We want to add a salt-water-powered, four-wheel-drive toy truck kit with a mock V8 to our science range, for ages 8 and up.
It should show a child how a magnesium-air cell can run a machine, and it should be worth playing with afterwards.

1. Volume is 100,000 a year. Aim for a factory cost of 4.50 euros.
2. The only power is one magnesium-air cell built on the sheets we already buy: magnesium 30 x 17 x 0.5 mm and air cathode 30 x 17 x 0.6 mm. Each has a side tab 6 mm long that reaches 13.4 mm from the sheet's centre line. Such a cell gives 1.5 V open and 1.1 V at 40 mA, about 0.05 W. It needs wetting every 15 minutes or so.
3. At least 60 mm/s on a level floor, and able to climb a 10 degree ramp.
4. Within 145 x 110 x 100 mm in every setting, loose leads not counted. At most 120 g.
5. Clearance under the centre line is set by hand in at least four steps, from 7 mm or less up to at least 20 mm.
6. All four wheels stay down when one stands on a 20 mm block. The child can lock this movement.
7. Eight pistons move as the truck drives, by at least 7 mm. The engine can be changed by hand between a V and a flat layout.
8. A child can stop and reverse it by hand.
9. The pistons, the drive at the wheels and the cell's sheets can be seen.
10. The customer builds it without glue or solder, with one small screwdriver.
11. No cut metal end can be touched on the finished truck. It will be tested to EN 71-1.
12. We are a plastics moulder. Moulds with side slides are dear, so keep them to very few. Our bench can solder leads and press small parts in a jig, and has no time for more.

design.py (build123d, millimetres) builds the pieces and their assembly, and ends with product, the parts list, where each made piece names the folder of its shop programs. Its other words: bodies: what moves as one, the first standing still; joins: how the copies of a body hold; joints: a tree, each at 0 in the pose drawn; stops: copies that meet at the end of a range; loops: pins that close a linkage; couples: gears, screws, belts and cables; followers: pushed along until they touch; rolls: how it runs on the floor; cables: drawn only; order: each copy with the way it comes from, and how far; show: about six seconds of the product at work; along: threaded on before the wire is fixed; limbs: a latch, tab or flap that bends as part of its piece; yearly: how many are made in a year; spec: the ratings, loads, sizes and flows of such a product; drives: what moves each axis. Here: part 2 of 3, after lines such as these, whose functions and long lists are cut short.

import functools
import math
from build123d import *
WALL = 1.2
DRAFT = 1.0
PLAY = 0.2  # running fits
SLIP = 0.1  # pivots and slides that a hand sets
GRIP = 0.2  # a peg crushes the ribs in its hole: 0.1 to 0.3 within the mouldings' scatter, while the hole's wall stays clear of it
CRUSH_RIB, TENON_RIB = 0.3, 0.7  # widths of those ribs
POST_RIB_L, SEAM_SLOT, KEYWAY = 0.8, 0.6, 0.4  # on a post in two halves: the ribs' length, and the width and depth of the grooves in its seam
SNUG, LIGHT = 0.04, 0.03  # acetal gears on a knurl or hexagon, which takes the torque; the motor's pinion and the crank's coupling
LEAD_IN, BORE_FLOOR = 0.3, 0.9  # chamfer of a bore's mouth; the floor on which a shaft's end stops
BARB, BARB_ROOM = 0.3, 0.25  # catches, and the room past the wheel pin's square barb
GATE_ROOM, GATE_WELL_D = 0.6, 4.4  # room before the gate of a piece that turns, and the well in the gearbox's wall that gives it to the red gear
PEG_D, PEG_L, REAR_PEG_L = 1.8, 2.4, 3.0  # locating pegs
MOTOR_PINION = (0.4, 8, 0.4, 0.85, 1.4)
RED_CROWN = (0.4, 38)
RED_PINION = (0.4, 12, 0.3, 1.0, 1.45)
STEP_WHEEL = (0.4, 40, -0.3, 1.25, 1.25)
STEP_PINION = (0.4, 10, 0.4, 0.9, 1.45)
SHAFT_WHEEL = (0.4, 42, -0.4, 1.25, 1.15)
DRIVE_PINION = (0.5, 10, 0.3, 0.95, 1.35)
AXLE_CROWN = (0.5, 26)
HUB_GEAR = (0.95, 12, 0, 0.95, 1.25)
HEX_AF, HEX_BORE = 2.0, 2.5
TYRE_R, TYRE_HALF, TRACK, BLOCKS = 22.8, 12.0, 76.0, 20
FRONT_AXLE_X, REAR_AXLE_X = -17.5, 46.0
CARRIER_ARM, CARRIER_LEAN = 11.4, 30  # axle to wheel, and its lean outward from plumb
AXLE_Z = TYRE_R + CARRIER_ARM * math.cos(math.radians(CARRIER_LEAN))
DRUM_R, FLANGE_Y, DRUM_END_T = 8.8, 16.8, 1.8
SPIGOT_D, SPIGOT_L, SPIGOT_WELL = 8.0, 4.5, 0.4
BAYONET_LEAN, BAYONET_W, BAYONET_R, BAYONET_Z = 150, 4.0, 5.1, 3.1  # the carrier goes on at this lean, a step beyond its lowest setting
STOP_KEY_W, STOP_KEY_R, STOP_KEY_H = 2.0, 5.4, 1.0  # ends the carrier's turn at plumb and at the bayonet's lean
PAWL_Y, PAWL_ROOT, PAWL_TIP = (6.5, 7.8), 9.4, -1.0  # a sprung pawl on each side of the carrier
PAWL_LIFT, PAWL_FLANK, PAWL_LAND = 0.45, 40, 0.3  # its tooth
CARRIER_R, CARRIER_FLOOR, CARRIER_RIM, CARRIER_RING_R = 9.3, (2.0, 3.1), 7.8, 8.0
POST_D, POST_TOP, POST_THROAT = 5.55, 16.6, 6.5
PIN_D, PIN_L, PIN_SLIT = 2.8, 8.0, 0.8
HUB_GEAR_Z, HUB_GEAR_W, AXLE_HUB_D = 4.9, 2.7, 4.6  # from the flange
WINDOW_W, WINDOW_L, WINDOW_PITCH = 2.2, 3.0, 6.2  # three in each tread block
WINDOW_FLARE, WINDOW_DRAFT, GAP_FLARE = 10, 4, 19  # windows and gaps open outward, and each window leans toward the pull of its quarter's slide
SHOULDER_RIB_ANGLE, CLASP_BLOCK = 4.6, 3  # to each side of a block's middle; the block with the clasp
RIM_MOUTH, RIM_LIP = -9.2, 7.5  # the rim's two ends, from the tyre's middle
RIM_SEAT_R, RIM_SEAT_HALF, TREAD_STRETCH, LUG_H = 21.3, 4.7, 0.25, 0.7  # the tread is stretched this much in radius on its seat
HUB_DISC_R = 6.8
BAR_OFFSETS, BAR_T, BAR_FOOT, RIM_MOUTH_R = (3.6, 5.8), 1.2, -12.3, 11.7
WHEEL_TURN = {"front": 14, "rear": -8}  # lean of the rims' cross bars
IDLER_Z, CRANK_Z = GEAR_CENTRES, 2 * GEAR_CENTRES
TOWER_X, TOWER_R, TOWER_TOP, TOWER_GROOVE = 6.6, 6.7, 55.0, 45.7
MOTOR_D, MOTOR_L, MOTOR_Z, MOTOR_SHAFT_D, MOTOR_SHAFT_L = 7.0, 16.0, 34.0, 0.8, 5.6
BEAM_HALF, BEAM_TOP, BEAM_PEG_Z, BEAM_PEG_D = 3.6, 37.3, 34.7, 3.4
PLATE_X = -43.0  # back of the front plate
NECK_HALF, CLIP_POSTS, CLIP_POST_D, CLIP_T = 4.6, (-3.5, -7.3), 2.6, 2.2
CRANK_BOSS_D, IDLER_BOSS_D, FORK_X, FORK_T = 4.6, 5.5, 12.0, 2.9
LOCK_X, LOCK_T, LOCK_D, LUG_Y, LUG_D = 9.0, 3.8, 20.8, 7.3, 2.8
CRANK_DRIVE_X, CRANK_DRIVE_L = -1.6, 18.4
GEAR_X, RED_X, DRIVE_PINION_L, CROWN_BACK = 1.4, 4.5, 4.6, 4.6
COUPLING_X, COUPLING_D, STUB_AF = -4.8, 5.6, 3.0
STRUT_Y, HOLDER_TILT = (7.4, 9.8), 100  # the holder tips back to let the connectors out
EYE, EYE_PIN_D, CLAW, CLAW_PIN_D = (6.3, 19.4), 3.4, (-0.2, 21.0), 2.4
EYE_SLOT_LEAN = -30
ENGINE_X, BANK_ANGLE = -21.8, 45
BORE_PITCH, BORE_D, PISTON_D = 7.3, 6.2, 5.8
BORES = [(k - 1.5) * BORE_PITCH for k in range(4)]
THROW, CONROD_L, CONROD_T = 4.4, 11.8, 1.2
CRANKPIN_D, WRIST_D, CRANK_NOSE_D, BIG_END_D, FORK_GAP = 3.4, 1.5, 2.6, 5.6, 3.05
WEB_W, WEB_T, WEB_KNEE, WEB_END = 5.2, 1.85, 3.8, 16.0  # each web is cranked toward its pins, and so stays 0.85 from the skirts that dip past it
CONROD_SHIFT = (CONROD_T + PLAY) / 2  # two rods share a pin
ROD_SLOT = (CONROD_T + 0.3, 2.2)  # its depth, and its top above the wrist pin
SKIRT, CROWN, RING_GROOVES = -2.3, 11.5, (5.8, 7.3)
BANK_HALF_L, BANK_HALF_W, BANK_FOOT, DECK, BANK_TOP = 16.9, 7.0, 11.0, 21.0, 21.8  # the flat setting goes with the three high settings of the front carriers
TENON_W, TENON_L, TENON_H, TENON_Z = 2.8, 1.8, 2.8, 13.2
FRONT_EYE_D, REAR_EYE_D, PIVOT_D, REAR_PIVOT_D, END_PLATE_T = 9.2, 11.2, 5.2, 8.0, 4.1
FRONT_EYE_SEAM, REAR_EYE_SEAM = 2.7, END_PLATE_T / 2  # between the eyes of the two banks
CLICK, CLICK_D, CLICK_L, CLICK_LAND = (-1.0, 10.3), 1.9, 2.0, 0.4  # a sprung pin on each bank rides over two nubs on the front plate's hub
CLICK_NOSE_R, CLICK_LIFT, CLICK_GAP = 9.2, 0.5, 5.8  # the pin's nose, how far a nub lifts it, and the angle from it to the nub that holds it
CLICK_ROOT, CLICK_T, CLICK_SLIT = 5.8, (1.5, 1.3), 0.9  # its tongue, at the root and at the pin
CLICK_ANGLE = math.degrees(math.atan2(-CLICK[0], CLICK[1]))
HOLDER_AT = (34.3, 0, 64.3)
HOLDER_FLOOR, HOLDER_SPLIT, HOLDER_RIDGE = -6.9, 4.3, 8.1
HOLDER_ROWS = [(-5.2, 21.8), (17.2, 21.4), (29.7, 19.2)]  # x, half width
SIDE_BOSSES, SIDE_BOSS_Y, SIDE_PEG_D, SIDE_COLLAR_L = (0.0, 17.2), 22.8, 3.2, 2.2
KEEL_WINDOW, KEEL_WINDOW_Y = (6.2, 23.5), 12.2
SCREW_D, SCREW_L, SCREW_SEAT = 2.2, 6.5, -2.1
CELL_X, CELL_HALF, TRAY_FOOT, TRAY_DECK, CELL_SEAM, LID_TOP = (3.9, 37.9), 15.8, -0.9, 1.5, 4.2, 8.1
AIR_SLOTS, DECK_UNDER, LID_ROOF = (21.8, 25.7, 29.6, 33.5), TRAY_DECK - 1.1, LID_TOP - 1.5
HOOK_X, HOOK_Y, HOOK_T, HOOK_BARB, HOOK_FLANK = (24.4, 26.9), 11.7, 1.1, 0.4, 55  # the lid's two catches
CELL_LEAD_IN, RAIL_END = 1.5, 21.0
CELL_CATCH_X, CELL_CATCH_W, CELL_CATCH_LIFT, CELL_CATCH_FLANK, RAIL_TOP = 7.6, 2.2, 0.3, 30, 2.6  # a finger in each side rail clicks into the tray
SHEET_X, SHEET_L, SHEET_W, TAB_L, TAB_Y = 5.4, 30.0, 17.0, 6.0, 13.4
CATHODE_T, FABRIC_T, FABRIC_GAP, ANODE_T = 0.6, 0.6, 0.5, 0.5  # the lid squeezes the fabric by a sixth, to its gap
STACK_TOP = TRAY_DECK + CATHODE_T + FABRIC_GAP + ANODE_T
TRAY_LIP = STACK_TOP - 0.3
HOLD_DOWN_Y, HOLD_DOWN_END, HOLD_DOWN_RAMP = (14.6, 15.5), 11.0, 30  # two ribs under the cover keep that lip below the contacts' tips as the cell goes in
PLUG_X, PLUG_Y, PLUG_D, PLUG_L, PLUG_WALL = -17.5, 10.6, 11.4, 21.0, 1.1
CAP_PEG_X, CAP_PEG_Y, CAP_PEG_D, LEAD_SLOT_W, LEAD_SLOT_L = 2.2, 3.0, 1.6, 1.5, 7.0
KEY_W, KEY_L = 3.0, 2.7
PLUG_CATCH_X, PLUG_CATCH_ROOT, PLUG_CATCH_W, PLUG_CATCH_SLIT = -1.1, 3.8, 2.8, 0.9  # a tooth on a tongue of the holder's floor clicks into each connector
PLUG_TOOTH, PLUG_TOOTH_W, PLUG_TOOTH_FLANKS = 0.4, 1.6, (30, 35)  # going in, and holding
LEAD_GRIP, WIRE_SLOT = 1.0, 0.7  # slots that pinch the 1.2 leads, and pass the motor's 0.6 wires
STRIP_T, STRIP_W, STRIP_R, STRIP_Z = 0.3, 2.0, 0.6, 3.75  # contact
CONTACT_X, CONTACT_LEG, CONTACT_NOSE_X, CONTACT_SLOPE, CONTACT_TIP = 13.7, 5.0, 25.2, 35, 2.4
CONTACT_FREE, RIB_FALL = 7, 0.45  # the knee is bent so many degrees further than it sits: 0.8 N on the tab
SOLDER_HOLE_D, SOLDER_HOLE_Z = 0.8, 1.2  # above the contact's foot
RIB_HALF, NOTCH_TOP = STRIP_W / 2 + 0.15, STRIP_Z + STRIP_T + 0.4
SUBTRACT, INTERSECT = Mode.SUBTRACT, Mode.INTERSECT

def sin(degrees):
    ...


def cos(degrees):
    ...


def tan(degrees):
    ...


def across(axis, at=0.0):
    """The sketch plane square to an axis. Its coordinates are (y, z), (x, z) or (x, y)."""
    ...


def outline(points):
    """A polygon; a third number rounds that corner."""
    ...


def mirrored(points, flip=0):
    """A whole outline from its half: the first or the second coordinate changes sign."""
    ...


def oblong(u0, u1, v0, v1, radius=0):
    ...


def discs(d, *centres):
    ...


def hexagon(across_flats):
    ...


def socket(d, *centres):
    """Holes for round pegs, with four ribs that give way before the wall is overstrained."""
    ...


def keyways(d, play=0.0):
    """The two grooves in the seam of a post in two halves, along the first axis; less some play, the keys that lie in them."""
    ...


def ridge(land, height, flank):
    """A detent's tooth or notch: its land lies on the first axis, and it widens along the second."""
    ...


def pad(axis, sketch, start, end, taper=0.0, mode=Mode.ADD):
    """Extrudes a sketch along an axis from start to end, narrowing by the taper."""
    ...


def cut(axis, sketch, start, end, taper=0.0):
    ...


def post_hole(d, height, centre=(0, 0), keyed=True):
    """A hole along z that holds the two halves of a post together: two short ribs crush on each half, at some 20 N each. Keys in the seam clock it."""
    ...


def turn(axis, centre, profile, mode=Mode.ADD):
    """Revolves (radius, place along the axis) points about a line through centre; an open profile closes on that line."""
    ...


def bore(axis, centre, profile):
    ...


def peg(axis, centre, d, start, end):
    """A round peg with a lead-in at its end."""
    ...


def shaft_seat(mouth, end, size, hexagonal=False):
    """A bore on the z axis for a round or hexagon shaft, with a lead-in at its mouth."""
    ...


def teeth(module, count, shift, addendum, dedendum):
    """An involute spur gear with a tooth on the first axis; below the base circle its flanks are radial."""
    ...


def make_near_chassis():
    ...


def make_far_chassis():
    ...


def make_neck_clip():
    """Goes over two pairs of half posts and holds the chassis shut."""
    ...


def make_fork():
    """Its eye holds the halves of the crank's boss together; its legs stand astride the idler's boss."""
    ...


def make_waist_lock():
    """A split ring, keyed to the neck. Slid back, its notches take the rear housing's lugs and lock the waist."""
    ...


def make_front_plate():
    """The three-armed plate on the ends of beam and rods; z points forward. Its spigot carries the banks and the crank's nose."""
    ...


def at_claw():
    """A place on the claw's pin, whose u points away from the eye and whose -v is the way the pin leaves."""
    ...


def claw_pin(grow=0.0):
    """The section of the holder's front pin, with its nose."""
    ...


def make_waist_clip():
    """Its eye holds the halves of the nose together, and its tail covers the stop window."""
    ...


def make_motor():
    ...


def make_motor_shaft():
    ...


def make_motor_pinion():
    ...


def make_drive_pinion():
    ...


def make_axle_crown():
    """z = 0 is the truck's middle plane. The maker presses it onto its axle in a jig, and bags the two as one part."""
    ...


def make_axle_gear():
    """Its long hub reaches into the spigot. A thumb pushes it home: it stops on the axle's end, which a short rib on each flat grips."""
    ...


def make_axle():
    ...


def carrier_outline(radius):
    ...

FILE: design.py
def make_carrier():
    """The origin lies on the axle at the drum's flange; the wheel's post stands on +x."""
    low, high = CARRIER_FLOOR
    inside, collar_top, (inner, outer) = CARRIER_R - 1.2, HUB_GEAR_Z - PLAY, PAWL_Y
    keyway = oblong(-DRUM_R, DRUM_R, -BAYONET_W / 2 - SLIP, BAYONET_W / 2 + SLIP) & discs(2 * (BAYONET_R + SLIP))
    key_way = outline([(0, 0), *((9 * cos(angle), 9 * sin(angle)) for angle in (180 - BAYONET_LEAN / 2, 180, 180 + BAYONET_LEAN / 2))]) & discs(2 * (STOP_KEY_R + PLAY))
    with BuildPart() as carrier:
        pad("z", carrier_outline(CARRIER_R), CARRIER_RIM, low, DRAFT)
        cut("z", carrier_outline(CARRIER_R - 1.1), CARRIER_RIM, high, DRAFT)
        # toothed hub that bears on the flange, and runs on under the wheel's post
        with BuildSketch(across("z", SLIP)):
            Circle(CARRIER_RING_R)
            with PolarLocations(CARRIER_RING_R + 0.2, 7, 120, 140):
                Rectangle(1.0, 1.1, mode=SUBTRACT)
            for side in (1, -1):
                add(oblong(PAWL_TIP - 1, 9, side * (inner - 0.9), side * 9), mode=SUBTRACT)
                add(oblong(6, CARRIER_ARM + 3.5, side * 2.0, side * 3.6))
        extrude(amount=low - SLIP)
        # collar round the lugs: at the bayonet's lean the axle gear holds the carrier by it
        pad("z", discs(2 * (inner - 0.25)) - discs(2 * (inner - 1.25)), high, collar_top)
        # bore, keyways that pass the lugs, their ramps, and the way of the drum's key
        cut("z", discs(SPIGOT_D + SLIP) + keyway, 0, high)
        with BuildPart(mode=SUBTRACT):
            pad("x", Pos(0, high - 0.3) * ridge(BAYONET_W + 2 * SLIP, 0.3, 35), -DRUM_R, DRUM_R)
            pad("z", discs(2 * (BAYONET_R + SLIP)), 0, high, 0, INTERSECT)
        cut("z", key_way, 0, STOP_KEY_H + PLAY)
        for way in (1, -1):
            cut("z", Rot(0, 0, 180 + way * BAYONET_LEAN / 2) * oblong(0, inner - 0.2, -STOP_KEY_W / 2, STOP_KEY_W / 2), 0, STOP_KEY_H + PLAY)
        # two pawls under windows of the floor; their teeth click into the flange's notches
        for side in (1, -1):
            cut("z", oblong(PAWL_TIP - 0.3, PAWL_ROOT, side * (inner - 0.25), side * (outer + 0.25), 0.4), low, high)
            pad("z", oblong(PAWL_TIP, PAWL_ROOT + 2.6, side * inner, side * outer), SLIP, low)
            pad("y", Pos(0, -PAWL_LIFT) * ridge(PAWL_LAND, PAWL_LIFT + SLIP, PAWL_FLANK), side * inner, side * outer)
        # hollow post of the wheel, on five ribs; two more tie it to the collar
        for angle in range(-90, 91, 45):
            pad("z", Pos(CARRIER_ARM, 0) * Rot(0, 0, angle) * oblong(3, inside + 0.4, -0.5, 0.5), high, HUB_GEAR_Z - 2 * PLAY)
        for side in (1, -1):
            pad("z", oblong(3, CARRIER_ARM, side * 2.0, side * 3.3) - discs(2 * (inner - 0.5)), high, collar_top)
        turn("z", (CARRIER_ARM, 0), [(3.5, high), (3.5, collar_top), (POST_D / 2, collar_top), (POST_D / 2 - 0.11, POST_TOP - LEAD_IN), (POST_D / 2 - 0.11 - LEAD_IN, POST_TOP)])
        bore("z", (CARRIER_ARM, 0), [(PIN_D / 2 + BARB + 0.08, low), (PIN_D / 2 + BARB, POST_TOP - POST_THROAT), (PIN_D / 2, POST_TOP - POST_THROAT), (PIN_D / 2, POST_TOP - 0.1), (PIN_D / 2 + 0.1, POST_TOP)])
    return carrier.part


def make_rim():
    flange = FLANGE_Y - TRACK / 2
    gear, disc, hub_end = flange + HUB_GEAR_Z, flange + HUB_GEAR_Z + HUB_GEAR_W + PLAY, flange + POST_TOP - PLAY
    with BuildPart() as bars:
        for y in (side * y for y in BAR_OFFSETS for side in (1, -1)):
            pad("z", oblong(-15, 15, y - BAR_T / 2, y + BAR_T / 2), BAR_FOOT, RIM_MOUTH + 3, DRAFT * 0.6)
        turn("z", (0, 0), [(8.2, BAR_FOOT), (RIM_MOUTH_R, RIM_MOUTH), (12.5, RIM_MOUTH + 0.1), (13.6, RIM_MOUTH + 2.2), (8.2, RIM_MOUTH + 0.6)], INTERSECT)
    with BuildPart() as rib:  # one carries each block on both sides of the flange, and its lug fills the block's middle window
        pad("y", outline([(15.3, -RIM_SEAT_HALF), (RIM_SEAT_R - 0.05, -RIM_SEAT_HALF), (RIM_SEAT_R, 0), (RIM_SEAT_R - 0.05, RIM_SEAT_HALF), (18.7, RIM_LIP), (17.1, RIM_LIP), (16.9, -1.2), (16.3, -2.9)]), -1, 1)
        pad("x", mirrored([(0.52, -RIM_SEAT_HALF), (0.57, 0), (0.5, RIM_LIP)]), 15, TYRE_R, 0, INTERSECT)
        pad("y", mirrored([(RIM_SEAT_R - 0.9, WINDOW_L / 2), (RIM_SEAT_R + LUG_H - LEAD_IN, WINDOW_L / 2), (RIM_SEAT_R + LUG_H, WINDOW_L / 2 - LEAD_IN)], flip=1), -WINDOW_W / 2, WINDOW_W / 2)
    with BuildPart() as rim:
        turn("z", (0, 0), [(RIM_MOUTH_R, RIM_MOUTH), (12.9, RIM_MOUTH), (16.85, -2.8), (17.3, -1.2), (17.35, -0.55), (RIM_SEAT_R - 0.1, -0.55), (RIM_SEAT_R - 0.1, 0.55), (17.6, 0.55), (17.5, RIM_LIP), (16.6, RIM_LIP),
                           (16.35, -1.2), (15.75, -2.9), (RIM_MOUTH_R, RIM_MOUTH + 0.3), (RIM_MOUTH_R, RIM_MOUTH)])
        with PolarLocations(0, BLOCKS):
            add(rib.part)
        add(bars.part)
        pad("z", teeth(*HUB_GEAR), gear, disc)
        turn("z", (0, 0), [(HUB_DISC_R - 0.1, disc), (HUB_DISC_R, disc + WALL), (3.85, disc + WALL), (3.75, hub_end)])
        bore("z", (0, 0), [((POST_D + PLAY) / 2 + LEAD_IN, gear), ((POST_D + PLAY) / 2, gear + LEAD_IN), ((POST_D + PLAY) / 2 - 0.11, hub_end)])
    return rim.part


def tread_inside():
    """The inner face of the tread, (radius, z) from its edge to its seat."""
    return [(17.2, TYRE_HALF), (17.2, TYRE_HALF - 0.6), (20.5, 7.9), (RIM_SEAT_R - TREAD_STRETCH, RIM_SEAT_HALF)]


def flared(inner, outer, half, flare):
    """Seen along the axle: something that widens outward from the radius inner."""
    return mirrored([(inner, half), (outer, half + (outer - inner) * tan(flare))], flip=1)


def make_tread():
    """Its shoulders are separate flaps, which fold out to pass over the mould's core and over the rim."""
    shoulder, half_l, seat, clear = 8.6, WINDOW_L / 2, RIM_SEAT_R - TREAD_STRETCH, TYRE_R + 1
    pitch, lug = 360 / BLOCKS, seat + LUG_H / 2
    gap = Rot(0, 0, pitch / 2)
    with BuildPart() as block:  # what is cut from the ring for each block
        pad("z", gap * flared(TYRE_R - 1.1, clear, 0.25, GAP_FLARE), -TYRE_HALF, TYRE_HALF)
        for side in (1, -1):
            loft([across("z", side * z) * gap * flared(r, r + 4.5, 0.2, GAP_FLARE) for r, z in ((20.1, shoulder - 0.6), (16.2, TYRE_HALF + 0.1))], ruled=True)
        for z, way, low in ((0, 1, 0.8), (WINDOW_PITCH, -1, 1.2), (-WINDOW_PITCH, -1, 1.2)):
            pad("x", oblong(0, way * 3.6, z - half_l, z + half_l), TYRE_R - low, clear)
    with BuildPart() as windows:  # those of one quarter
        for off in (k * pitch for k in range(-2, 3)):
            lean = -math.copysign(max(0, abs(off) + WINDOW_DRAFT - WINDOW_FLARE), off)
            walls = [(r, side * WINDOW_W / 2 + (r - lug) * tan(lean + side * WINDOW_FLARE)) for r, side in ((seat - 1.5, -1), (clear, -1), (clear, 1), (seat - 1.5, 1))]
            for z in (0, WINDOW_PITCH, -WINDOW_PITCH):
                pad("z", Rot(0, 0, off) * outline(walls), z - half_l, z + half_l)
    with BuildPart() as rib:  # two run down each shoulder, and widen toward its edge
        for side in (1, -1):
            loft([across("z", side * z) * flared(r, r + high, half, -WINDOW_FLARE - 6) for r, high, half, z in ((20.6, 0.8, 0.4, shoulder), (17.7, 1.4, 0.8, TYRE_HALF))], ruled=True)
    with BuildPart() as clasp:  # a hook lies in each outer window of one block
        for z in (WINDOW_PITCH, -WINDOW_PITCH):
            pad("z", Pos(0, -1.2) * flared(seat, TYRE_R - 0.5, 1.5, -WINDOW_FLARE - 6), z - half_l + 0.6, z + half_l - 0.6)
    with BuildPart() as tread:
        revolve(Plane.XZ * mirrored([(TYRE_R, 3.6), (TYRE_R - 0.9, shoulder - 0.4), (TYRE_R - 1.6, shoulder + 0.1), (18.2, TYRE_HALF), *tread_inside()], flip=1), Axis.Z)
        for angle in (-SHOULDER_RIB_ANGLE, SHOULDER_RIB_ANGLE):
            with PolarLocations(0, BLOCKS, angle):
                add(rib.part)
        with PolarLocations(0, BLOCKS):
            add(block.part, mode=SUBTRACT)
        with PolarLocations(0, 4):
            add(windows.part, mode=SUBTRACT)
        add(Rot(0, 0, CLASP_BLOCK * pitch) * clasp.part)
    return tread.part


def make_wheel_pin():
    """Its split shank clicks in behind the throat of the carrier's post, and is pushed out again from the back."""
    r, ledge = PIN_D / 2, -POST_THROAT - BARB_ROOM
    with BuildPart() as barbs:
        turn("z", (0, 0), [(r, ledge), (r + BARB, ledge), (r + BARB, ledge - 0.45), (r - 0.05, -PIN_L)])
        pad("z", oblong(-0.6, 0.6, -2, 2), ledge, -PIN_L, 0, INTERSECT)
    with BuildPart() as pin:
        turn("z", (0, 0), [(r - 0.1, -PIN_L), (r, ledge), (r, 0), (3.1, 0), (2.8, 2.4), (2.2, 2.5), (2.0, 3.2)])
        add(barbs.part)
        cut("x", mirrored([(PIN_SLIT / 2, -0.2, 0.3), (PIN_SLIT / 2, ledge - 0.3), (PIN_SLIT / 2 + 0.12, -PIN_L)]), -2, 2)
        cut("z", oblong(-4, 4, -0.45, 0.45), 3.2, 2.5)
    return pin.part


# ==== Engine

def make_crankshaft():
    """Four pins, opposed in turn; a nose in front and a hexagon stub behind."""
    reach, rear = THROW + WEB_W / 2, COUPLING_X - ENGINE_X
    upper = [(-0.1 - WEB_T, THROW - WEB_W / 2 + 0.3), (-0.1 - WEB_T, reach + 1), (-0.1, reach + 1), (-0.1, WEB_KNEE)]
    web = upper + [(-x, -z) for x, z in upper]
    with BuildPart() as crank:
        for k in range(5):
            pad("y", outline([(x + (k - 2) * BORE_PITCH, -z * (-1) ** k) for x, z in web]), -WEB_W, WEB_W)
        with BuildSketch(Plane.YZ):
            SlotCenterToCenter(2 * THROW, WEB_W, rotation=90)
        extrude(amount=WEB_END, both=True, mode=INTERSECT)
        for k, x in enumerate(BORES):
            cheek, gap = WEB_W / 2 - 0.3, CONROD_T + 1.25 * PLAY
            turn("x", (0, THROW * (-1) ** k), [(cheek, x - gap - 0.8), (cheek, x - gap), (CRANKPIN_D / 2, x - gap), (CRANKPIN_D / 2, x + gap), (cheek, x + gap), (cheek, x + gap + 0.8)])
        turn("x", (0, 0), [(2.1, -2 * BORE_PITCH), (2.1, 2 * PLAY - BANK_HALF_L)])
        peg("x", (0, 0), CRANK_NOSE_D, -2 * BORE_PITCH, -BANK_HALF_L - 2.4)
        turn("x", (0, 0), [(2.3, 2 * BORE_PITCH), (2.3, rear)])
        pad("x", hexagon(STUB_AF).rotate(Axis.Z, 30), rear, CRANK_DRIVE_X - ENGINE_X - GATE_ROOM)
        chamfer(crank.edges().group_by(Axis.X)[-1], LEAD_IN)
    return crank.part


def make_crank_coupling():
    """The front journal of the crank's drive shaft, pressed on up to the crank gear."""
    length, step = GEAR_X - SLIP - COUPLING_X, CRANK_DRIVE_X - COUPLING_X
    with BuildPart() as coupling:
        turn("z", (0, 0), [(COUPLING_D / 2 - 0.06, 0), (COUPLING_D / 2, length - 0.4), (COUPLING_D / 2 - 0.1, length)])
        shaft_seat(0, step, STUB_AF + SLIP, hexagonal=True)
        shaft_seat(length, step, HEX_AF - LIGHT, hexagonal=True)
    return coupling.part


def make_conrod():
    """The forked big end clips over the crank pin."""
    with BuildPart() as rod:
        with BuildSketch(across("x")):
            Circle(BIG_END_D / 2)
            add(oblong(-1.1, 1.1, 0, CONROD_L))
            add(discs(WRIST_D + PLAY + 1.9, (0, CONROD_L)))
            Circle((CRANKPIN_D + PLAY) / 2, mode=SUBTRACT)
            add(mirrored([(FORK_GAP / 2, 0), (FORK_GAP / 2, -1.4), (FORK_GAP / 2 + 0.8, -3)]), mode=SUBTRACT)
            add(discs(WRIST_D + PLAY, (0, CONROD_L)), mode=SUBTRACT)
        extrude(amount=CONROD_T / 2, both=True)
    return rod.part


def piston_half(keep):
    """The origin is the wrist pin."""
    r = PISTON_D / 2
    grooves = [p for z in RING_GROOVES for p in ((r, z - 0.3), (r - 0.3, z), (r, z + 0.3))]
    with BuildPart() as half:
        turn("z", (0, 0), [(r - 0.3, SKIRT), (r, SKIRT + 0.3), *grooves, (r, CROWN, 0.5)])
        pad("z", oblong(-0.9, 0.9, -0.7, 0.7), CROWN, CROWN + 0.4)
        cut("x", oblong(-1.4, 1.4, 3.4, CROWN - 4.2, 0.5), -1.3, 1.3)
        split(bisect_by=Plane.YZ, keep=keep)
    return half.part


def make_piston_pin_half():
    with BuildPart() as half:
        add(piston_half(Keep.BOTTOM))
        peg("x", (0, 0), WRIST_D, 0, PISTON_D / 2 - 0.3)
        peg("x", (0, CROWN - 2.2), PEG_D, 0, 1.6)
    return half.part


def make_piston_slot_half():
    with BuildPart() as half:
        add(piston_half(Keep.TOP))
        cut("x", oblong(-3, 3, SKIRT, ROD_SLOT[1]), 0, ROD_SLOT[0])
        cut("x", socket(WRIST_D), 0, PISTON_D)
        cut("x", socket(PEG_D, (0, CROWN - 2.2)), 0, 1.7)
    return half.part


def bank_end(inner):
    """The section of a bank's end flange and of its ribs, from the outer side to y = inner."""
    return [(-BANK_HALF_W, BANK_FOOT), (inner, BANK_FOOT), (inner - 0.15, BANK_TOP - 1.4), (inner - 1.1, BANK_TOP), (1.2 - BANK_HALF_W, BANK_TOP), (0.15 - BANK_HALF_W, BANK_TOP - 1.6)]


def make_bank():
    bores = [(x, 0) for x in BORES]
    with BuildPart() as ribs:  # a flange at each end, and a rib to each bore on the inner side
        for side in (1, -1):
            pad("z", oblong(side * (BANK_HALF_L - 1.35), side * (BANK_HALF_L + 1), -9, 9), BANK_FOOT, BANK_TOP, DRAFT * 0.6)
        for x in BORES:
            pad("z", oblong(x - 1.8, x + 1.8, 3, 9), BANK_FOOT, BANK_TOP, DRAFT * 0.6)
        pad("x", outline(bank_end(BANK_HALF_W)), -BANK_HALF_L, BANK_HALF_L, 0, INTERSECT)
    with BuildPart() as bank:
        pad("x", outline([(-BANK_HALF_W, BANK_FOOT), (5.7, BANK_FOOT), (5.5, DECK), (-5.4, DECK), (0.13 - BANK_HALF_W, DECK - 1.9)]), -BANK_HALF_L, BANK_HALF_L)
        add(ribs.part)
        for x in BORES:  # on the outer side a tooth at each bore, and a notch beside each
            pad("x", outline([(-3, DECK - 1), (-3, DECK + 0.4), (-5.6, DECK + 0.4), (-6.7, DECK - 1.6)]), x - 1.4, x + 1.4)
        for x in (k * BORE_PITCH for k in range(-2, 3)):
            cut("x", outline([(-BANK_HALF_W, DECK - 5.2), (-6.1, DECK - 4.4), (-6.0, DECK + 1), (-BANK_HALF_W, DECK + 1)]), max(x - 1.9, 1.5 - BANK_HALF_L), min(x + 1.9, BANK_HALF_L - 1.5))
        pad("z", discs(BORE_D + 1.9, *bores), DECK, BANK_TOP + 0.1)
        for x in BORES:
            bore("z", (x, 0), [(BORE_D / 2 + 0.07 + LEAD_IN, BANK_FOOT), (BORE_D / 2 + 0.07, BANK_FOOT + 2 * LEAD_IN), (BORE_D / 2 - 0.05, BANK_TOP + 0.1)])
        pad("z", oblong(-BANK_HALF_L, BANK_HALF_L, -9, 9), BANK_FOOT, BANK_TOP + 1, DRAFT * 0.6, INTERSECT)
        # coring between the cylinders, and a tenon at each end
        for x in (-BORE_PITCH, 0, BORE_PITCH):
            for side in (1, -1):
                cut("z", outline([(x - 2.1, side * 4.5), (x + 2.1, side * 4.5), (x + 0.5, side * 2.9), (x - 0.5, side * 2.9)]), BANK_FOOT, DECK - WALL, DRAFT / 2)
        for side in (1, -1):
            for way in (1, -1):
                cut("z", outline([(side * (BORES[-1] + u), way * v) for u, v in ((1.6, 4.5), (4.6, 4.5), (4.6, 2.4), (3.7, 2.4))]), BANK_FOOT, DECK - WALL, DRAFT / 2)
            pad("x", oblong(-TENON_W / 2, TENON_W / 2, TENON_Z, TENON_Z + TENON_H), side * (BANK_HALF_L - 0.5), side * (BANK_HALF_L + TENON_L))
    return bank.part


def end_plate(front, near):
    """x runs out from the bank's end. The eyes of the two banks lie one behind the other on the crank's axis; the lug stops on the beam."""
    eye, body = (FRONT_EYE_D, END_PLATE_T) if front else (REAR_EYE_D, 2.6)
    lug, middle = BEAM_HALF / sin(BANK_ANGLE), FRONT_EYE_SEAM if front else REAR_EYE_SEAM
    lower = [(-BANK_HALF_W, 0.3), (0, 0.3), (BANK_HALF_W, BANK_HALF_W + 0.3)]
    with BuildPart() as plate:
        pad("x", outline([*lower, (BANK_HALF_W, BANK_HALF_W + lug), (9.1, 9.1 + lug), (BANK_HALF_W, 11.2 + lug), *bank_end(BANK_HALF_W)[2:]]), 0, body, DRAFT / 2 if front else 0)
        if not front:
            pad("x", outline([*lower, (BANK_HALF_W, 9.5), (-BANK_HALF_W, 9.5)]), body, END_PLATE_T)
        # bulge at the top, over a sunk panel
        with BuildSketch(across("z", BANK_TOP - 4.2)):
            with Locations((body - 3.3, 0)):
                Circle(5.3)
            add(oblong(-10, body - 0.5, -6, 6), mode=SUBTRACT)
        extrude(amount=4.0)
        if front:
            cut("x", oblong(-4.4, 4.4, BANK_FOOT + 2.2, BANK_TOP - 4.2), body, body - 1.1)
            cut("x", discs(1.0, *[(side * 5.6, z) for side in (1, -1) for z in (13.2, 19.0)]), body, body - 0.5)
        cut("x", discs(eye + 2 * PLAY), *((middle - 0.05, END_PLATE_T) if near else (0, middle + 0.05)))
        pad("x", discs(eye), *((0, middle - 0.05) if near else (middle + 0.05, END_PLATE_T)))
        cut("x", discs((PIVOT_D if front else REAR_PIVOT_D) + SLIP), 0, END_PLATE_T)
        if front:  # the detent's pin stands on a tongue that lies square to its lift
            (y, z), (thick, thin), nose, r = CLICK, CLICK_T, math.hypot(*CLICK) - CLICK_NOSE_R, CLICK_D / 2
            pin = Pos(y, z) * Rot(0, 0, CLICK_ANGLE) * mirrored([(CLICK_LAND / 2, -nose), (r, r - CLICK_LAND / 2 - nose), (r, r, r - 0.15)])
            tongue = Pos(0, z) * mirrored([(y, thin / 2), (CLICK_ROOT + 1, thick / 2)], flip=1)
            window = Pos(0, z) * mirrored([(y - r - CLICK_SLIT, r + CLICK_SLIT, 1), (y + CLICK_D, r + CLICK_SLIT), (y + 2 * CLICK_D, thick / 2 + CLICK_SLIT), (CLICK_ROOT, thick / 2 + CLICK_SLIT, 0.4)], flip=1)
            cut("x", window - tongue - pin, body, 0, DRAFT * 0.6)
            pad("x", pin, body, body + CLICK_L)
        with BuildSketch(Location((0, TENON_Z + TENON_H / 2)), mode=Mode.PRIVATE) as mortise:  # its four ribs give way to the tenon
            Rectangle(TENON_W + SLIP, TENON_H + SLIP)
            Rectangle(2 * TENON_W, TENON_RIB, mode=SUBTRACT)
            Rectangle(TENON_RIB, 2 * TENON_H, mode=SUBTRACT)
            Rectangle(TENON_W - GRIP, TENON_H - GRIP)
        cut("x", mortise.sketch, 0, TENON_L + 0.1 if front else body)
        if front == near:
            mirror(about=Plane.YZ, mode=Mode.REPLACE)
    return plate.part


def make_near_front_end_plate():
    return end_plate(front=True, near=True)


def make_far_front_end_plate():
    return end_plate(front=True, near=False)


def make_near_rear_end_plate():
    return end_plate(front=False, near=True)


def make_far_rear_end_plate():
    return end_plate(front=False, near=False)


# ==== Cell holder

def on_holder(point):
    """A point (x, z) of the rear housing, in the holder's coordinates."""
    return point[0] + REAR_AXLE_X - HOLDER_AT[0], point[1] + AXLE_Z - HOLDER_AT[2]


def side_bosses(keep):
    """Half of each of the four side bosses; the collars hold the half pegs of base and cover together."""
    with BuildPart() as bosses:
        for x in SIDE_BOSSES:
            for side in (1, -1):
                root = [(1.9, side * 12.5), (2.9, side * 20.4)] if keep == Keep.TOP else [(2.9, side * 20.4)]
                turn("y", (x, HOLDER_SPLIT), [*root, (3.0, side * SIDE_BOSS_Y)])
                peg("y", (x, HOLDER_SPLIT), SIDE_PEG_D, side * SIDE_BOSS_Y, side * (SIDE_BOSS_Y + SIDE_COLLAR_L + 0.5))
                cut("y", oblong(x - 2, x + 2, HOLDER_SPLIT - SEAM_SLOT / 2, HOLDER_SPLIT + SEAM_SLOT / 2), side * (SIDE_BOSS_Y + SIDE_COLLAR_L - 0.2), side * 27)
                cut("y", Pos(x, HOLDER_SPLIT) * keyways(SIDE_PEG_D), side * SIDE_BOSS_Y, side * 27)
        split(bisect_by=across("z", HOLDER_SPLIT), keep=keep)
    return bosses.part


def holder_tub(inset, top):
    sections = [across("x", x) * mirrored([(half - 7.2 - inset / 4, HOLDER_FLOOR + inset), (half - 0.9 - inset, HOLDER_FLOOR + 2.2 + inset * 0.7), (half - inset, top)]) for x, half in HOLDER_ROWS]
    with BuildPart() as tub:
        loft(sections, ruled=True)
    return tub.part


def catch_tongue(side, grow):
    """The tongue of a connector's catch, widest at its root."""
    front, tip = PLUG_CATCH_X - 1 - grow, PLUG_Y + 1.1 + grow
    corners = [(front, PLUG_CATCH_ROOT), (front + PLUG_CATCH_W + 2 * grow, PLUG_CATCH_ROOT), (PLUG_CATCH_X + 1 + grow, PLUG_Y - 2), (PLUG_CATCH_X + 1 + grow, tip), (front, tip)]
    return outline([(x, side * y) for x, y in corners])


def plug_tooth(grow=0.0):
    """The tooth that holds a connector, seen from the side."""
    foot, high, (easy, steep) = HOLDER_FLOOR + WALL, PLUG_TOOTH + grow, PLUG_TOOTH_FLANKS
    front, rear = PLUG_CATCH_X - 0.9 - 2 * grow, PLUG_CATCH_X + 0.8 + grow / 2
    return outline([(front, foot - 0.1), (front, foot), (front + high / tan(easy), foot + high), (rear - high / tan(steep), foot + high), (rear, foot), (rear, foot - 0.1)])


def cell_catch(side, grow=0.0):
    """The rib of a side rail's finger, and the notch that it finds in the tray, seen from above."""
    return Pos(CELL_CATCH_X, side * (CELL_HALF - CELL_CATCH_LIFT - grow)) * Rot(0, 0, 90 - 90 * side) * ridge(0.2, CELL_CATCH_LIFT + 0.26 + grow, CELL_CATCH_FLANK)


def eye_slot():
    """The slot in the end of each rear pin."""
    return Pos(*on_holder(EYE)) * Rot(0, 0, EYE_SLOT_LEAN) * oblong(-2, 2, -0.35, 0.35)

def make_holder_base():
    front, rear, floor = HOLDER_ROWS[0][0], HOLDER_ROWS[-1][0], HOLDER_FLOOR + WALL
    eye, claw, keel_half, cradle = on_holder(EYE), on_holder(CLAW), STRUT_Y[0] - 0.1, (PLUG_D + SLIP) / 2
    keel = [(6.0, HOLDER_FLOOR + 0.2), (claw[0] - 2.2, claw[1] - 1.6, 1.5), (eye[0] + 2.0, eye[1] - 3.4, 2), (24.0, HOLDER_FLOOR + 0.2)]
    with BuildPart() as walls:  # front wall, cradle and the cell's rails
        pad("z", oblong(front + 0.7, front + 2.2, -23, 23), floor - 0.5, HOLDER_SPLIT, DRAFT)
        pad("z", oblong(1.9, 3.3, -23, 23), floor - 0.5, TRAY_DECK, DRAFT)
        cut("z", oblong(1, 4, -PLUG_Y, PLUG_Y), TRAY_DECK, SCREW_SEAT + WALL)
        for side in (1, -1):
            # both rails end in a ramp that leads the cell in
            pad("x", outline([(side * y, z) for y, z in ((13.0, floor - 0.5), (13.1, TRAY_FOOT - 0.1), (14.2, TRAY_FOOT - 0.1), (14.3, floor - 0.5))]), CELL_X[0], RAIL_END + 3)
            cut("y", outline([(RAIL_END, TRAY_FOOT), (RAIL_END + 3.1, TRAY_FOOT), (RAIL_END + 3.1, TRAY_FOOT - 0.2 - CELL_LEAD_IN)]), side * 12.5, side * 14.5)
            inner, outer = CELL_HALF + 0.25, CELL_HALF + 1.2
            rail = [(CELL_X[0], inner), (RAIL_END - 3, inner), (RAIL_END, inner + CELL_LEAD_IN), (RAIL_END, outer + CELL_LEAD_IN + 0.2), (RAIL_END - 3.4, outer), (CELL_X[0], outer)]
            pad("z", outline([(x, side * y) for x, y in rail]), RAIL_TOP, floor - 0.5, -DRAFT * 0.6)
            pad("z", cell_catch(side), RAIL_TOP, floor - 0.5, -DRAFT * 0.6)
            for way in (1, -1):
                slit = oblong(CELL_CATCH_X + way * CELL_CATCH_W / 2, CELL_CATCH_X + way * (CELL_CATCH_W / 2 + 1.2), side * (CELL_HALF - 1), side * (outer + 1))
                cut("z", slit, RAIL_TOP, floor - 0.6, DRAFT * 0.6)
            cut("x", outline([(side * PLUG_Y + u, v) for u, v in ((-cradle - 0.1, 6), (-cradle, 0), (cradle, 0), (cradle + 0.1, 6))]), front, 3.5)
            cut("x", discs(2 * cradle, (side * PLUG_Y, 0)), front, 3.5)
        add(holder_tub(WALL / 2, HOLDER_SPLIT), mode=INTERSECT)
    with BuildPart() as base:
        add(holder_tub(0, HOLDER_SPLIT))
        with BuildPart(mode=Mode.ADD):
            pad("y", outline(keel), -keel_half, keel_half)
            pad("z", oblong(0, 30, -keel_half, keel_half), HOLDER_FLOOR + 0.2, -20, DRAFT, INTERSECT)
        add(holder_tub(WALL, HOLDER_SPLIT), mode=SUBTRACT)
        with BuildPart(mode=SUBTRACT):
            pad("y", outline([(7.0, floor + 0.1), (claw[0] - 1.3, claw[1] - 0.6), (eye[0] + 1.2, eye[1] - 1.9), (23.2, floor + 0.1)]), -keel_half, keel_half)
            pad("z", oblong(0, 30, WALL - keel_half, keel_half - WALL), floor + 0.1, -20, DRAFT, INTERSECT)
        cut("y", outline([(23.3, HOLDER_SPLIT + 1), (rear, HOLDER_FLOOR + 3.2), (rear + 1, HOLDER_FLOOR + 3.2), (rear + 1, HOLDER_SPLIT + 1)]), -25, 25)
        add(walls.part)
        add(side_bosses(Keep.BOTTOM))
        for side in (1, -1):
            cut("z", oblong(*KEEL_WINDOW, side * keel_half, side * KEEL_WINDOW_Y), HOLDER_FLOOR - 0.1, floor + 0.1)
            pad("y", Pos(*on_holder((0, 0))) * at_claw() * claw_pin(), side * (keel_half - 0.8), side * (STRUT_Y[1] - LEAD_IN))
            peg("y", claw, CLAW_PIN_D - PLAY, side * (STRUT_Y[1] - 0.8), side * (STRUT_Y[1] + 0.1))
            peg("y", eye, EYE_PIN_D, side * (keel_half - 0.8), side * (STRUT_Y[1] + 0.8))
            cut("y", eye_slot(), side * (STRUT_Y[1] + 0.3), side * 12)
            pad("z", oblong(PLUG_X + PLUG_L - KEY_L, PLUG_X + PLUG_L - 0.2, side * PLUG_Y - KEY_W / 2 + 0.1, side * PLUG_Y + KEY_W / 2 - 0.1), floor - 0.1, floor + 1.0)
            cut("z", catch_tongue(side, PLUG_CATCH_SLIT) - catch_tongue(side, 0), HOLDER_FLOOR, floor)
            pad("y", plug_tooth(), side * PLUG_Y - PLUG_TOOTH_W / 2, side * PLUG_Y + PLUG_TOOTH_W / 2)
        turn("z", (0, 0), [(3.6, floor - 0.1), (3.5, SCREW_SEAT + WALL)])
        bore("z", (0, 0), [(2.45, HOLDER_FLOOR), (2.35, SCREW_SEAT), (SCREW_D / 2 + 0.1, SCREW_SEAT), (SCREW_D / 2 + 0.1, 0)])
    return base.part


def cover_vault():
    """The room under the cover's roof, seen along x."""
    return mirrored([(20.2, HOLDER_SPLIT), (20.2, HOLDER_SPLIT + 0.15), (6.4, HOLDER_RIDGE - 1.75), (5.0, HOLDER_RIDGE - WALL)])


def make_holder_cover():
    (front, half), (middle, waist), _ = HOLDER_ROWS
    plan = [(-9.6, 10.5), (front, half), (middle, waist), (23.3, 20.3), (23.3, 17.6), (21.0, 16.3), (20.8, 10.4), (14.0, 10.0), (10.8, 3.7), (5.2, 3.7)]
    start, foot, root = CELL_X[0] + CELL_LEAD_IN, TRAY_LIP + PLAY, HOLDER_SPLIT + WALL
    mouth = HOLD_DOWN_END + (root - foot) / tan(HOLD_DOWN_RAMP)
    with BuildPart() as hold_downs:
        for side in (1, -1):
            pad("z", oblong(start, mouth, side * HOLD_DOWN_Y[0], side * HOLD_DOWN_Y[1]), root, foot, DRAFT * 0.6)
        cut("y", outline([(HOLD_DOWN_END, foot), (mouth, foot), (mouth, root)]), -half, half)
    with BuildPart() as cover:
        pad("x", mirrored([(half, HOLDER_SPLIT), (half, HOLDER_SPLIT + 1.1), (6.7, HOLDER_RIDGE - 0.6), (5.3, HOLDER_RIDGE)]), -10, 24)
        pad("z", mirrored(plan, flip=1), HOLDER_SPLIT, HOLDER_RIDGE, 0, INTERSECT)
        add(side_bosses(Keep.TOP))
        cut("x", cover_vault(), -10, 24)
        add(hold_downs.part)
        # the screw's boss
        turn("z", (0, 0), [(2.25, SCREW_SEAT + WALL), (2.4, HOLDER_RIDGE - WALL + 0.1)])
        bore("z", (0, 0), [(0.87, SCREW_SEAT + WALL), (0.8, HOLDER_RIDGE - WALL - 0.2)])
    return cover.part


def make_holder_collar():
    with BuildPart() as collar:
        turn("z", (0, 0), [(2.9, 0), (2.8, SIDE_COLLAR_L - 0.5), (2.4, SIDE_COLLAR_L)])
        post_hole(SIDE_PEG_D, SIDE_COLLAR_L)
    return collar.part


def make_screw():
    with BuildPart() as screw:
        turn("z", (0, 0), [(0.2, -SCREW_L), (SCREW_D / 2, 1.8 - SCREW_L), (SCREW_D / 2, 0), (2.1, 0), (2.1, 1.0), (1.4, 1.8)])
        cut("z", oblong(-1.1, 1.1, -0.25, 0.25) + oblong(-0.25, 0.25, -1.1, 1.1), 1.8, 0.7)
    return screw.part


# ==== Fuel cell

def cell_plan(front, inset=0.0):
    return mirrored([(front + inset, CELL_HALF - inset), (23.0, CELL_HALF - inset), (CELL_X[1] - 0.8 - inset, 13.0 - inset), (CELL_X[1] - inset, 6.0)], flip=1)


def make_cell_tray():
    """The electrodes lie on a slotted deck that lets air to the cathode."""
    front, deck = CELL_X[0], DECK_UNDER
    with BuildPart() as tray:
        pad("z", cell_plan(front), TRAY_DECK, CELL_SEAM)
        pad("z", cell_plan(front), TRAY_DECK, TRAY_FOOT, 6)
        cut("z", cell_plan(front, 1.1), TRAY_DECK, CELL_SEAM)
        cut("z", oblong(front, 14.0, -17, 17), TRAY_LIP, CELL_SEAM)  # the contacts pass over the low front
        pad("z", oblong(front, front + 1.1, -SHEET_W / 2, SHEET_W / 2), TRAY_DECK, STACK_TOP + 0.5)
        cut("z", cell_plan(front, 2.9), TRAY_FOOT, deck)
        for x in AIR_SLOTS[:-1]:
            pad("z", oblong(x + 1.4, x + 2.5, -15, 15) & cell_plan(front, 2), TRAY_FOOT, deck)
        for side in (1, -1):
            for x in AIR_SLOTS:
                cut("z", oblong(x - 1.2, x + 1.2, side * 3.6, side * 8), deck, TRAY_DECK)
            for y in (1.4, 5.4):
                cut("z", oblong(front + 3.6, AIR_SLOTS[0] - 2.6, side * (y - 0.8), side * (y + 0.8)), deck, TRAY_DECK)
            # fence of the stack, pad under each tab and window of the lid's catch
            pad("z", oblong(SHEET_X + TAB_L + 0.3, SHEET_X + SHEET_L, side * (SHEET_W / 2 + 0.5), side * (SHEET_W / 2 + 1.6)), TRAY_DECK, STACK_TOP - 0.1)
            pad("z", oblong(front + 0.5, SHEET_X + TAB_L + 0.5, side * (SHEET_W / 2 + 1.0), side * (CELL_HALF - 0.5)), TRAY_DECK, STACK_TOP - ANODE_T)
            cut("z", oblong(HOOK_X[0] - 0.1, HOOK_X[1] + 0.1, side * (SHEET_W / 2 + 1.6), side * HOOK_Y), deck, TRAY_DECK)
            # lead-in at the front corner, and the notch of the holder's catch
            cut("z", outline([(front - 0.1, side * (CELL_HALF - CELL_LEAD_IN - 0.1)), (front + CELL_LEAD_IN + 0.1, side * (CELL_HALF + 0.1)), (front - 0.1, side * (CELL_HALF + 0.1))]), TRAY_FOOT, CELL_SEAM)
            cut("z", cell_catch(side, 0.05), TRAY_FOOT, CELL_SEAM)
        cut("y", outline([(front, TRAY_FOOT), (front, TRAY_FOOT + CELL_LEAD_IN), (front + CELL_LEAD_IN, TRAY_FOOT)]), -CELL_HALF, CELL_HALF)
    return tray.part


def make_cell_lid():
    """Its hump fills the notch of the holder's cover, and the floor of its finger trough presses the stack."""
    wide, flange, roof, tip = 21.2, CELL_SEAM + 1.1, LID_ROOF, TRAY_FOOT + 0.1
    barb = (HOOK_Y + HOOK_BARB, DECK_UNDER - HOOK_BARB / tan(HOOK_FLANK))
    hook = [(HOOK_Y - HOOK_T - 0.2, roof + 0.1), (HOOK_Y - HOOK_T, tip), (HOOK_Y - 0.1, tip), (barb[0], barb[1] - 0.2), barb, (HOOK_Y, DECK_UNDER), (HOOK_Y - 0.1, roof + 0.1)]
    nose = mirrored([(CELL_X[0], 6.6), (11.5, 6.6), (16.5, 13.2), (wide + 0.8, 13.2)], flip=1)
    with BuildPart() as hooks:
        for side in (1, -1):
            pad("x", outline([(side * y, z) for y, z in hook]), *HOOK_X)
        pad("z", oblong(*HOOK_X, -CELL_HALF, CELL_HALF), roof + 0.1, tip, DRAFT * 0.6, INTERSECT)
    with BuildPart() as lid:
        pad("z", cell_plan(wide), CELL_SEAM, LID_TOP - 0.3, 2 * DRAFT)
        chamfer(lid.edges().group_by(Axis.Z)[-1], 0.5)
        pad("z", nose, CELL_SEAM, flange - 0.5)
        pad("z", nose, flange - 0.5, flange, 40)  # this bevel leads it under the holder's cover
        pad("z", mirrored([(11.2, 3.5), (14.2, 9.8), (wide + 0.6, 10.2)], flip=1), flange, LID_TOP - 0.9, DRAFT)
        pad("z", mirrored([(5.4, 3.5), (11.0, 3.5), (12.4, 6.2), (CELL_X[1] - 0.5, 6.6)], flip=1), flange, LID_TOP, DRAFT)
        cut("z", mirrored([(6.6, 2.3), (11.8, 2.3), (13.4, 5.0), (wide + 0.1, 5.0)], flip=1), CELL_SEAM, LID_TOP - WALL, DRAFT)
        cut("z", mirrored([(13.4, 5.0), (15.0, 8.6), (wide + 0.1, 8.9)], flip=1), CELL_SEAM, LID_TOP - 2.1, DRAFT)
        for side in (1, -1):
            for x in AIR_SLOTS[1:]:
                cut("z", oblong(x - 1.9, x + 0.9, side * 6.8, side * 16) & cell_plan(wide, 1.3), CELL_SEAM, roof, DRAFT)
            cut("z", oblong(HOOK_X[0] - 1, HOOK_X[1] + 1.4, side * (HOOK_Y - HOOK_T - 1.2), side * 16) & cell_plan(wide, 1.3), CELL_SEAM, roof, DRAFT)
            cut("z", oblong(*HOOK_X, side * (HOOK_Y - 0.1), side * (HOOK_Y + 1.1)), roof, LID_TOP)
            pad("z", oblong(SHEET_X + 0.5, 11.5, side * 4.2, side * 5.4), CELL_SEAM, STACK_TOP, DRAFT)
        add(hooks.part)
        pad("z", oblong(wide + 0.2, SHEET_X + SHEET_L, -6.4, 6.4), CELL_SEAM, STACK_TOP, DRAFT)
        cut("z", oblong(wide + 1.4, SHEET_X + SHEET_L - 0.2, -5.4, 5.4, 1.2), LID_TOP, CELL_SEAM + 0.1, 2 * DRAFT)
    return lid.part


def fabric_outline():
    half = SHEET_W / 2 + 0.3
    return [(-0.3, -half, 0.5), (SHEET_L + 0.3, -half, 0.5), (SHEET_L + 0.3, half, 0.5), (-0.3, half, 0.5)]


def make_anode():
    half = SHEET_W / 2
    corners = [(0, -TAB_Y), (TAB_L, -TAB_Y), (TAB_L, -half), (SHEET_L, -half), (SHEET_L, half), (TAB_L + 1.5, half), (TAB_L + 1.5, half - 1.5), (0, half - 1.5)]  # notched clear of the cathode's tab
    with BuildPart() as anode:
        extrude(outline([(x, y, 0.5) for x, y in corners]), amount=ANODE_T)
    return anode.part


def make_separator():
    with BuildPart() as fabric:
        extrude(outline(fabric_outline()), amount=FABRIC_T)
    return fabric.part


def make_air_cathode():
    """Carbon on nickel mesh; the bare tab steps up to the level of the anode's."""
    edge, top = SHEET_W / 2, STACK_TOP - TRAY_DECK
    with BuildPart() as cathode:
        pad("z", oblong(0, SHEET_L, -edge, edge), 0, CATHODE_T)
        pad("x", outline([(edge, 0), (edge + 0.9, 0), (edge + 0.9, top - ANODE_T), (TAB_Y, top - ANODE_T), (TAB_Y, top), (edge + 0.5, top), (edge + 0.5, 0.4), (edge, 0.4)]), 0, TAB_L)
    return cathode.part


# ==== Connectors; the origin is the middle of the front end

def plug_half(keep):
    r = PLUG_D / 2
    with BuildPart() as half:
        turn("x", (0, 0), [(r - 0.4, 0), (r, 0.4), (r, PLUG_L - 0.5), (r - 0.4, PLUG_L - 0.1), (0, PLUG_L)])
        bore("x", (0, 0), [(r - PLUG_WALL, 0), (r - PLUG_WALL, PLUG_L - WALL - 0.1), (0, PLUG_L - WALL)])
        cut("z", socket(CAP_PEG_D, (CAP_PEG_X, CAP_PEG_Y), (CAP_PEG_X, -CAP_PEG_Y)), -r, r)
        split(bisect_by=Plane.XY, keep=keep)
    return half.part


def make_connector_bottom():
    """With the cell out, the contact rests on the low end of its rib. Its keyway takes the holder's key."""
    start, floor = CONTACT_X + STRIP_T, PLUG_WALL - PLUG_D / 2
    with BuildPart() as bottom:
        add(plug_half(Keep.BOTTOM))
        pad("z", oblong(PLUG_L - KEY_L - WALL, PLUG_L - 0.6, -2.4, 2.4), floor - 0.2, floor + 1.2)
        pad("z", oblong(start, PLUG_L - 0.1, -RIB_HALF, RIB_HALF), floor - 0.2, STRIP_Z, DRAFT / 2)
        cut("y", outline([(start, STRIP_Z - 0.5), (start + 0.5, STRIP_Z), (PLUG_L, STRIP_Z - RIB_FALL), (PLUG_L, STRIP_Z + 1), (start, STRIP_Z + 1)]), -2, 2)
        cut("z", oblong(PLUG_L - KEY_L, PLUG_L, -KEY_W / 2, KEY_W / 2), -PLUG_D / 2, floor)
        cut("y", Pos(-PLUG_X, 0) * plug_tooth(0.05), -PLUG_TOOTH_W / 2 - PLAY, PLUG_TOOTH_W / 2 + PLAY)
    return bottom.part


def make_connector_top():
    """Its shoe holds the contact down on the rib."""
    with BuildPart() as top:
        add(plug_half(Keep.TOP))
        pad("z", oblong(CONTACT_X - WALL, CONTACT_X + 2.8, -RIB_HALF - 1.1, RIB_HALF + 1.1), 1.8, PLUG_D / 2 - 0.8)
        cut("z", oblong(CONTACT_X, CONTACT_X + 3, -RIB_HALF, RIB_HALF), 0, STRIP_Z + STRIP_T)
        cut("z", oblong(PLUG_L - 2, PLUG_L, -RIB_HALF, RIB_HALF), 0, NOTCH_TOP)
        cut("z", mirrored([(0, LEAD_SLOT_W / 2), (CAP_PEG_X + 1.4, LEAD_SLOT_W / 2), (CAP_PEG_X + 2, LEAD_GRIP / 2), (LEAD_SLOT_L, LEAD_GRIP / 2)], flip=1), 0, PLUG_D)
    return top.part


def make_connector_cap():
    with BuildPart() as tongue:  # shuts the slot in front of the lead
        pad("z", oblong(-1, CAP_PEG_X + 1.3, 0.05 - LEAD_SLOT_W / 2, LEAD_SLOT_W / 2 - 0.05), 0, PLUG_D / 2, DRAFT)
        cut("y", outline([(-1.1, 0), (-0.5, 0), (-0.5, 4.2), (0.2, PLUG_D / 2), (-1.1, PLUG_D / 2)]), -1, 1)
    with BuildPart() as cap:
        turn("x", (0, 0), [(0, -2.3), (3.2, -2.2), (3.4, -1.95), (4.3, -1.9), (5.0, -0.15), (0, 0.1)])
        pad("z", oblong(-0.5, CAP_PEG_X + 1.5, -4.2, 4.2), -0.8, 0.8)
        for y in (CAP_PEG_Y, -CAP_PEG_Y):
            for way in (1, -1):
                turn("z", (CAP_PEG_X, y), [(CAP_PEG_D / 2 + 0.03, 0), (CAP_PEG_D / 2 - 0.02, way * 4.7), (CAP_PEG_D / 2 - 0.3, way * 5.0)])
        add(tongue.part)
    return cap.part


def contact_path():
    """The corners of the contact's middle plane, (x, z) in the connector: foot, knee, ramp, nose and tip."""
    middle, run = STRIP_R + STRIP_T / 2, STRIP_Z + STRIP_T / 2
    nose = STACK_TOP + STRIP_T / 2 - middle * (1 / cos(CONTACT_SLOPE) - 1)
    leg, ramp = CONTACT_X + STRIP_T / 2, (run - nose) / sin(CONTACT_SLOPE) * cos(CONTACT_SLOPE)
    return [(leg, run - CONTACT_LEG), (leg, run), (CONTACT_NOSE_X - ramp, run), (CONTACT_NOSE_X, nose), (CONTACT_NOSE_X + CONTACT_TIP * cos(CONTACT_SLOPE), nose + CONTACT_TIP * sin(CONTACT_SLOPE))]


def make_contact():
    path = contact_path()
    with BuildPart() as contact:
        with BuildLine(Plane.XZ):
            FilletPolyline(*path, radius=STRIP_R + STRIP_T / 2)
        with BuildSketch(across("z", path[0][1])):
            with Locations((path[0][0], 0)):
                Rectangle(STRIP_T, STRIP_W)
        sweep()
        cut("x", discs(SOLDER_HOLE_D, (0, path[0][1] + SOLDER_HOLE_Z)), CONTACT_X - 1, CONTACT_X + 1)  # the lead is soldered through it
    return contact.part


# ==== Where the pieces stand

SIDES = {"near": -1, "far": 1}
ENDS = {"front": (FRONT_AXLE_X, -1), "rear": (REAR_AXLE_X, 1)}
CORNERS = [(end, side) for end in ENDS for side in SIDES]
CYLINDERS = [(side, k) for side in SIDES for k in range(len(BORES))]
CHASSIS, HOUSING, HOLDER = Location((0, 0, AXLE_Z)), Location((REAR_AXLE_X, 0, AXLE_Z)), Location(HOLDER_AT)
ENGINE = CHASSIS * Location((ENGINE_X, 0, CRANK_Z))
MOTOR = CHASSIS * Location((TOWER_X, 0, MOTOR_Z))


def along_x(x, z=0.0, angle=0.0):
    """A wheel or shaft on a lengthwise axis, z above the drive shaft; its angle counts from +y toward +z."""
    return CHASSIS * Location(Plane.YZ.offset(x)) * Location((0, z, 0), angle)


def along_y(x, y, z, side, angle=0.0):
    """A piece whose z points out to that side; its angle counts from +x toward +z."""
    return Location(Plane((x, y, z), x_dir=(cos(angle), 0, sin(angle)), z_dir=(0, SIDES[side], 0)))


def in_mesh(angle, count, toward, other_count):
    """The angle of a spur gear that lies in the direction toward from one at that angle."""
    return toward + 180 - (180 - count * (toward - angle)) / other_count


def carrier_angle(end):
    return -90 + ENDS[end][1] * CARRIER_LEAN


def axle_angle(end):
    return in_mesh(WHEEL_TURN[end], HUB_GEAR[1], carrier_angle(end) + 180, HUB_GEAR[1])


def pinion_angle(end):
    """The front crown wheel lies on the near side and the rear one on the far side, so that both axles turn the same way."""
    facing = 180 if end == "front" else 0
    return facing + (180 - AXLE_CROWN[1] * (axle_angle(end) - (180 - facing))) / DRIVE_PINION[1]


def carrier_place(end, side):
    return along_y(ENDS[end][0], SIDES[side] * FLANGE_Y, AXLE_Z, side, carrier_angle(end))


def wheel_place(end, side, y=TRACK / 2, turned=0):
    return along_y(ENDS[end][0] + CARRIER_ARM * cos(carrier_angle(end)), SIDES[side] * y, TYRE_R, side, WHEEL_TURN[end] + turned)


def axle_place(end, side, y):
    return along_y(ENDS[end][0], SIDES[side] * y, AXLE_Z, side, axle_angle(end))


def bank_place(side):
    return ENGINE * Rotation(-SIDES[side] * BANK_ANGLE, 0, 0) * Rotation(0, 0, 180 if side == "far" else 0)


def crank_pin(k):
    """Where a pin lies across and along a bank's bores, and how far its rod leans."""
    y, z = (-1) ** k * THROW * sin(BANK_ANGLE), (-1) ** k * THROW * cos(BANK_ANGLE)
    return y, z, math.degrees(math.asin(y / CONROD_L))


def conrod_place(side, k):
    y, z, lean = crank_pin(k)
    return bank_place(side) * Location((-SIDES[side] * BORES[k] + CONROD_SHIFT, y, z), (lean, 0, 0))


def piston_place(side, k):
    _, z, lean = crank_pin(k)
    return bank_place(side) * Location((-SIDES[side] * BORES[k], 0, z + CONROD_L * cos(lean)))


def plug_place(side):
    return HOLDER * Location((PLUG_X, SIDES[side] * PLUG_Y, 0))


CRANK_GEAR_ANGLE = 30
STEP_ANGLE = in_mesh(CRANK_GEAR_ANGLE, SHAFT_WHEEL[1], -90, STEP_PINION[1])
DRIVE_GEAR_ANGLE = in_mesh(STEP_ANGLE, STEP_PINION[1], -90, SHAFT_WHEEL[1])
RED_ANGLE = in_mesh(STEP_ANGLE, STEP_WHEEL[1], 90, RED_PINION[1])
MOTOR_ANGLE = (180 - RED_CROWN[1] * (RED_ANGLE - 90)) / MOTOR_PINION[1]

if __name__ == "__main__":
    clip, waist_clip, drive_pinion, axle, axle_crown, axle_gear = make_neck_clip(), make_waist_clip(), make_drive_pinion(), make_axle(), make_axle_crown(), make_axle_gear()
    carrier, rim, tread, wheel_pin, collar = make_carrier(), make_rim(), make_tread(), make_wheel_pin(), make_holder_collar()
    bank, conrod, pin_half, slot_half = make_bank(), make_conrod(), make_piston_pin_half(), make_piston_slot_half()
    plug_bottom, plug_top, plug_cap, contact = make_connector_bottom(), make_connector_top(), make_connector_cap(), make_contact()
    assembly = Compound(children=[
        CHASSIS * make_far_chassis(),  # Far chassis-1
        CHASSIS * make_near_chassis(),  # Near chassis-1
        *[CHASSIS * Rotation(flip, 0, 0) * Location((sum(CLIP_POSTS) / 2, 0, NECK_HALF)) * clip for flip in (0, 180)],  # Neck clip
        along_x(FORK_X, CRANK_Z) * make_fork(),  # Fork-1
        along_x(LOCK_X) * make_waist_lock(),  # Waist lock-1
        CHASSIS * Location(Plane((PLATE_X, 0, CRANK_Z), x_dir=(0, -1, 0), z_dir=(-1, 0, 0))) * make_front_plate(),  # Front plate-1
        MOTOR * make_motor(),  # Motor-1
        MOTOR * make_motor_shaft(),  # Motor shaft-1
        MOTOR * Location((0, 0, -MOTOR_SHAFT_L - BORE_FLOOR), MOTOR_ANGLE) * make_motor_pinion(),  # Motor pinion-1
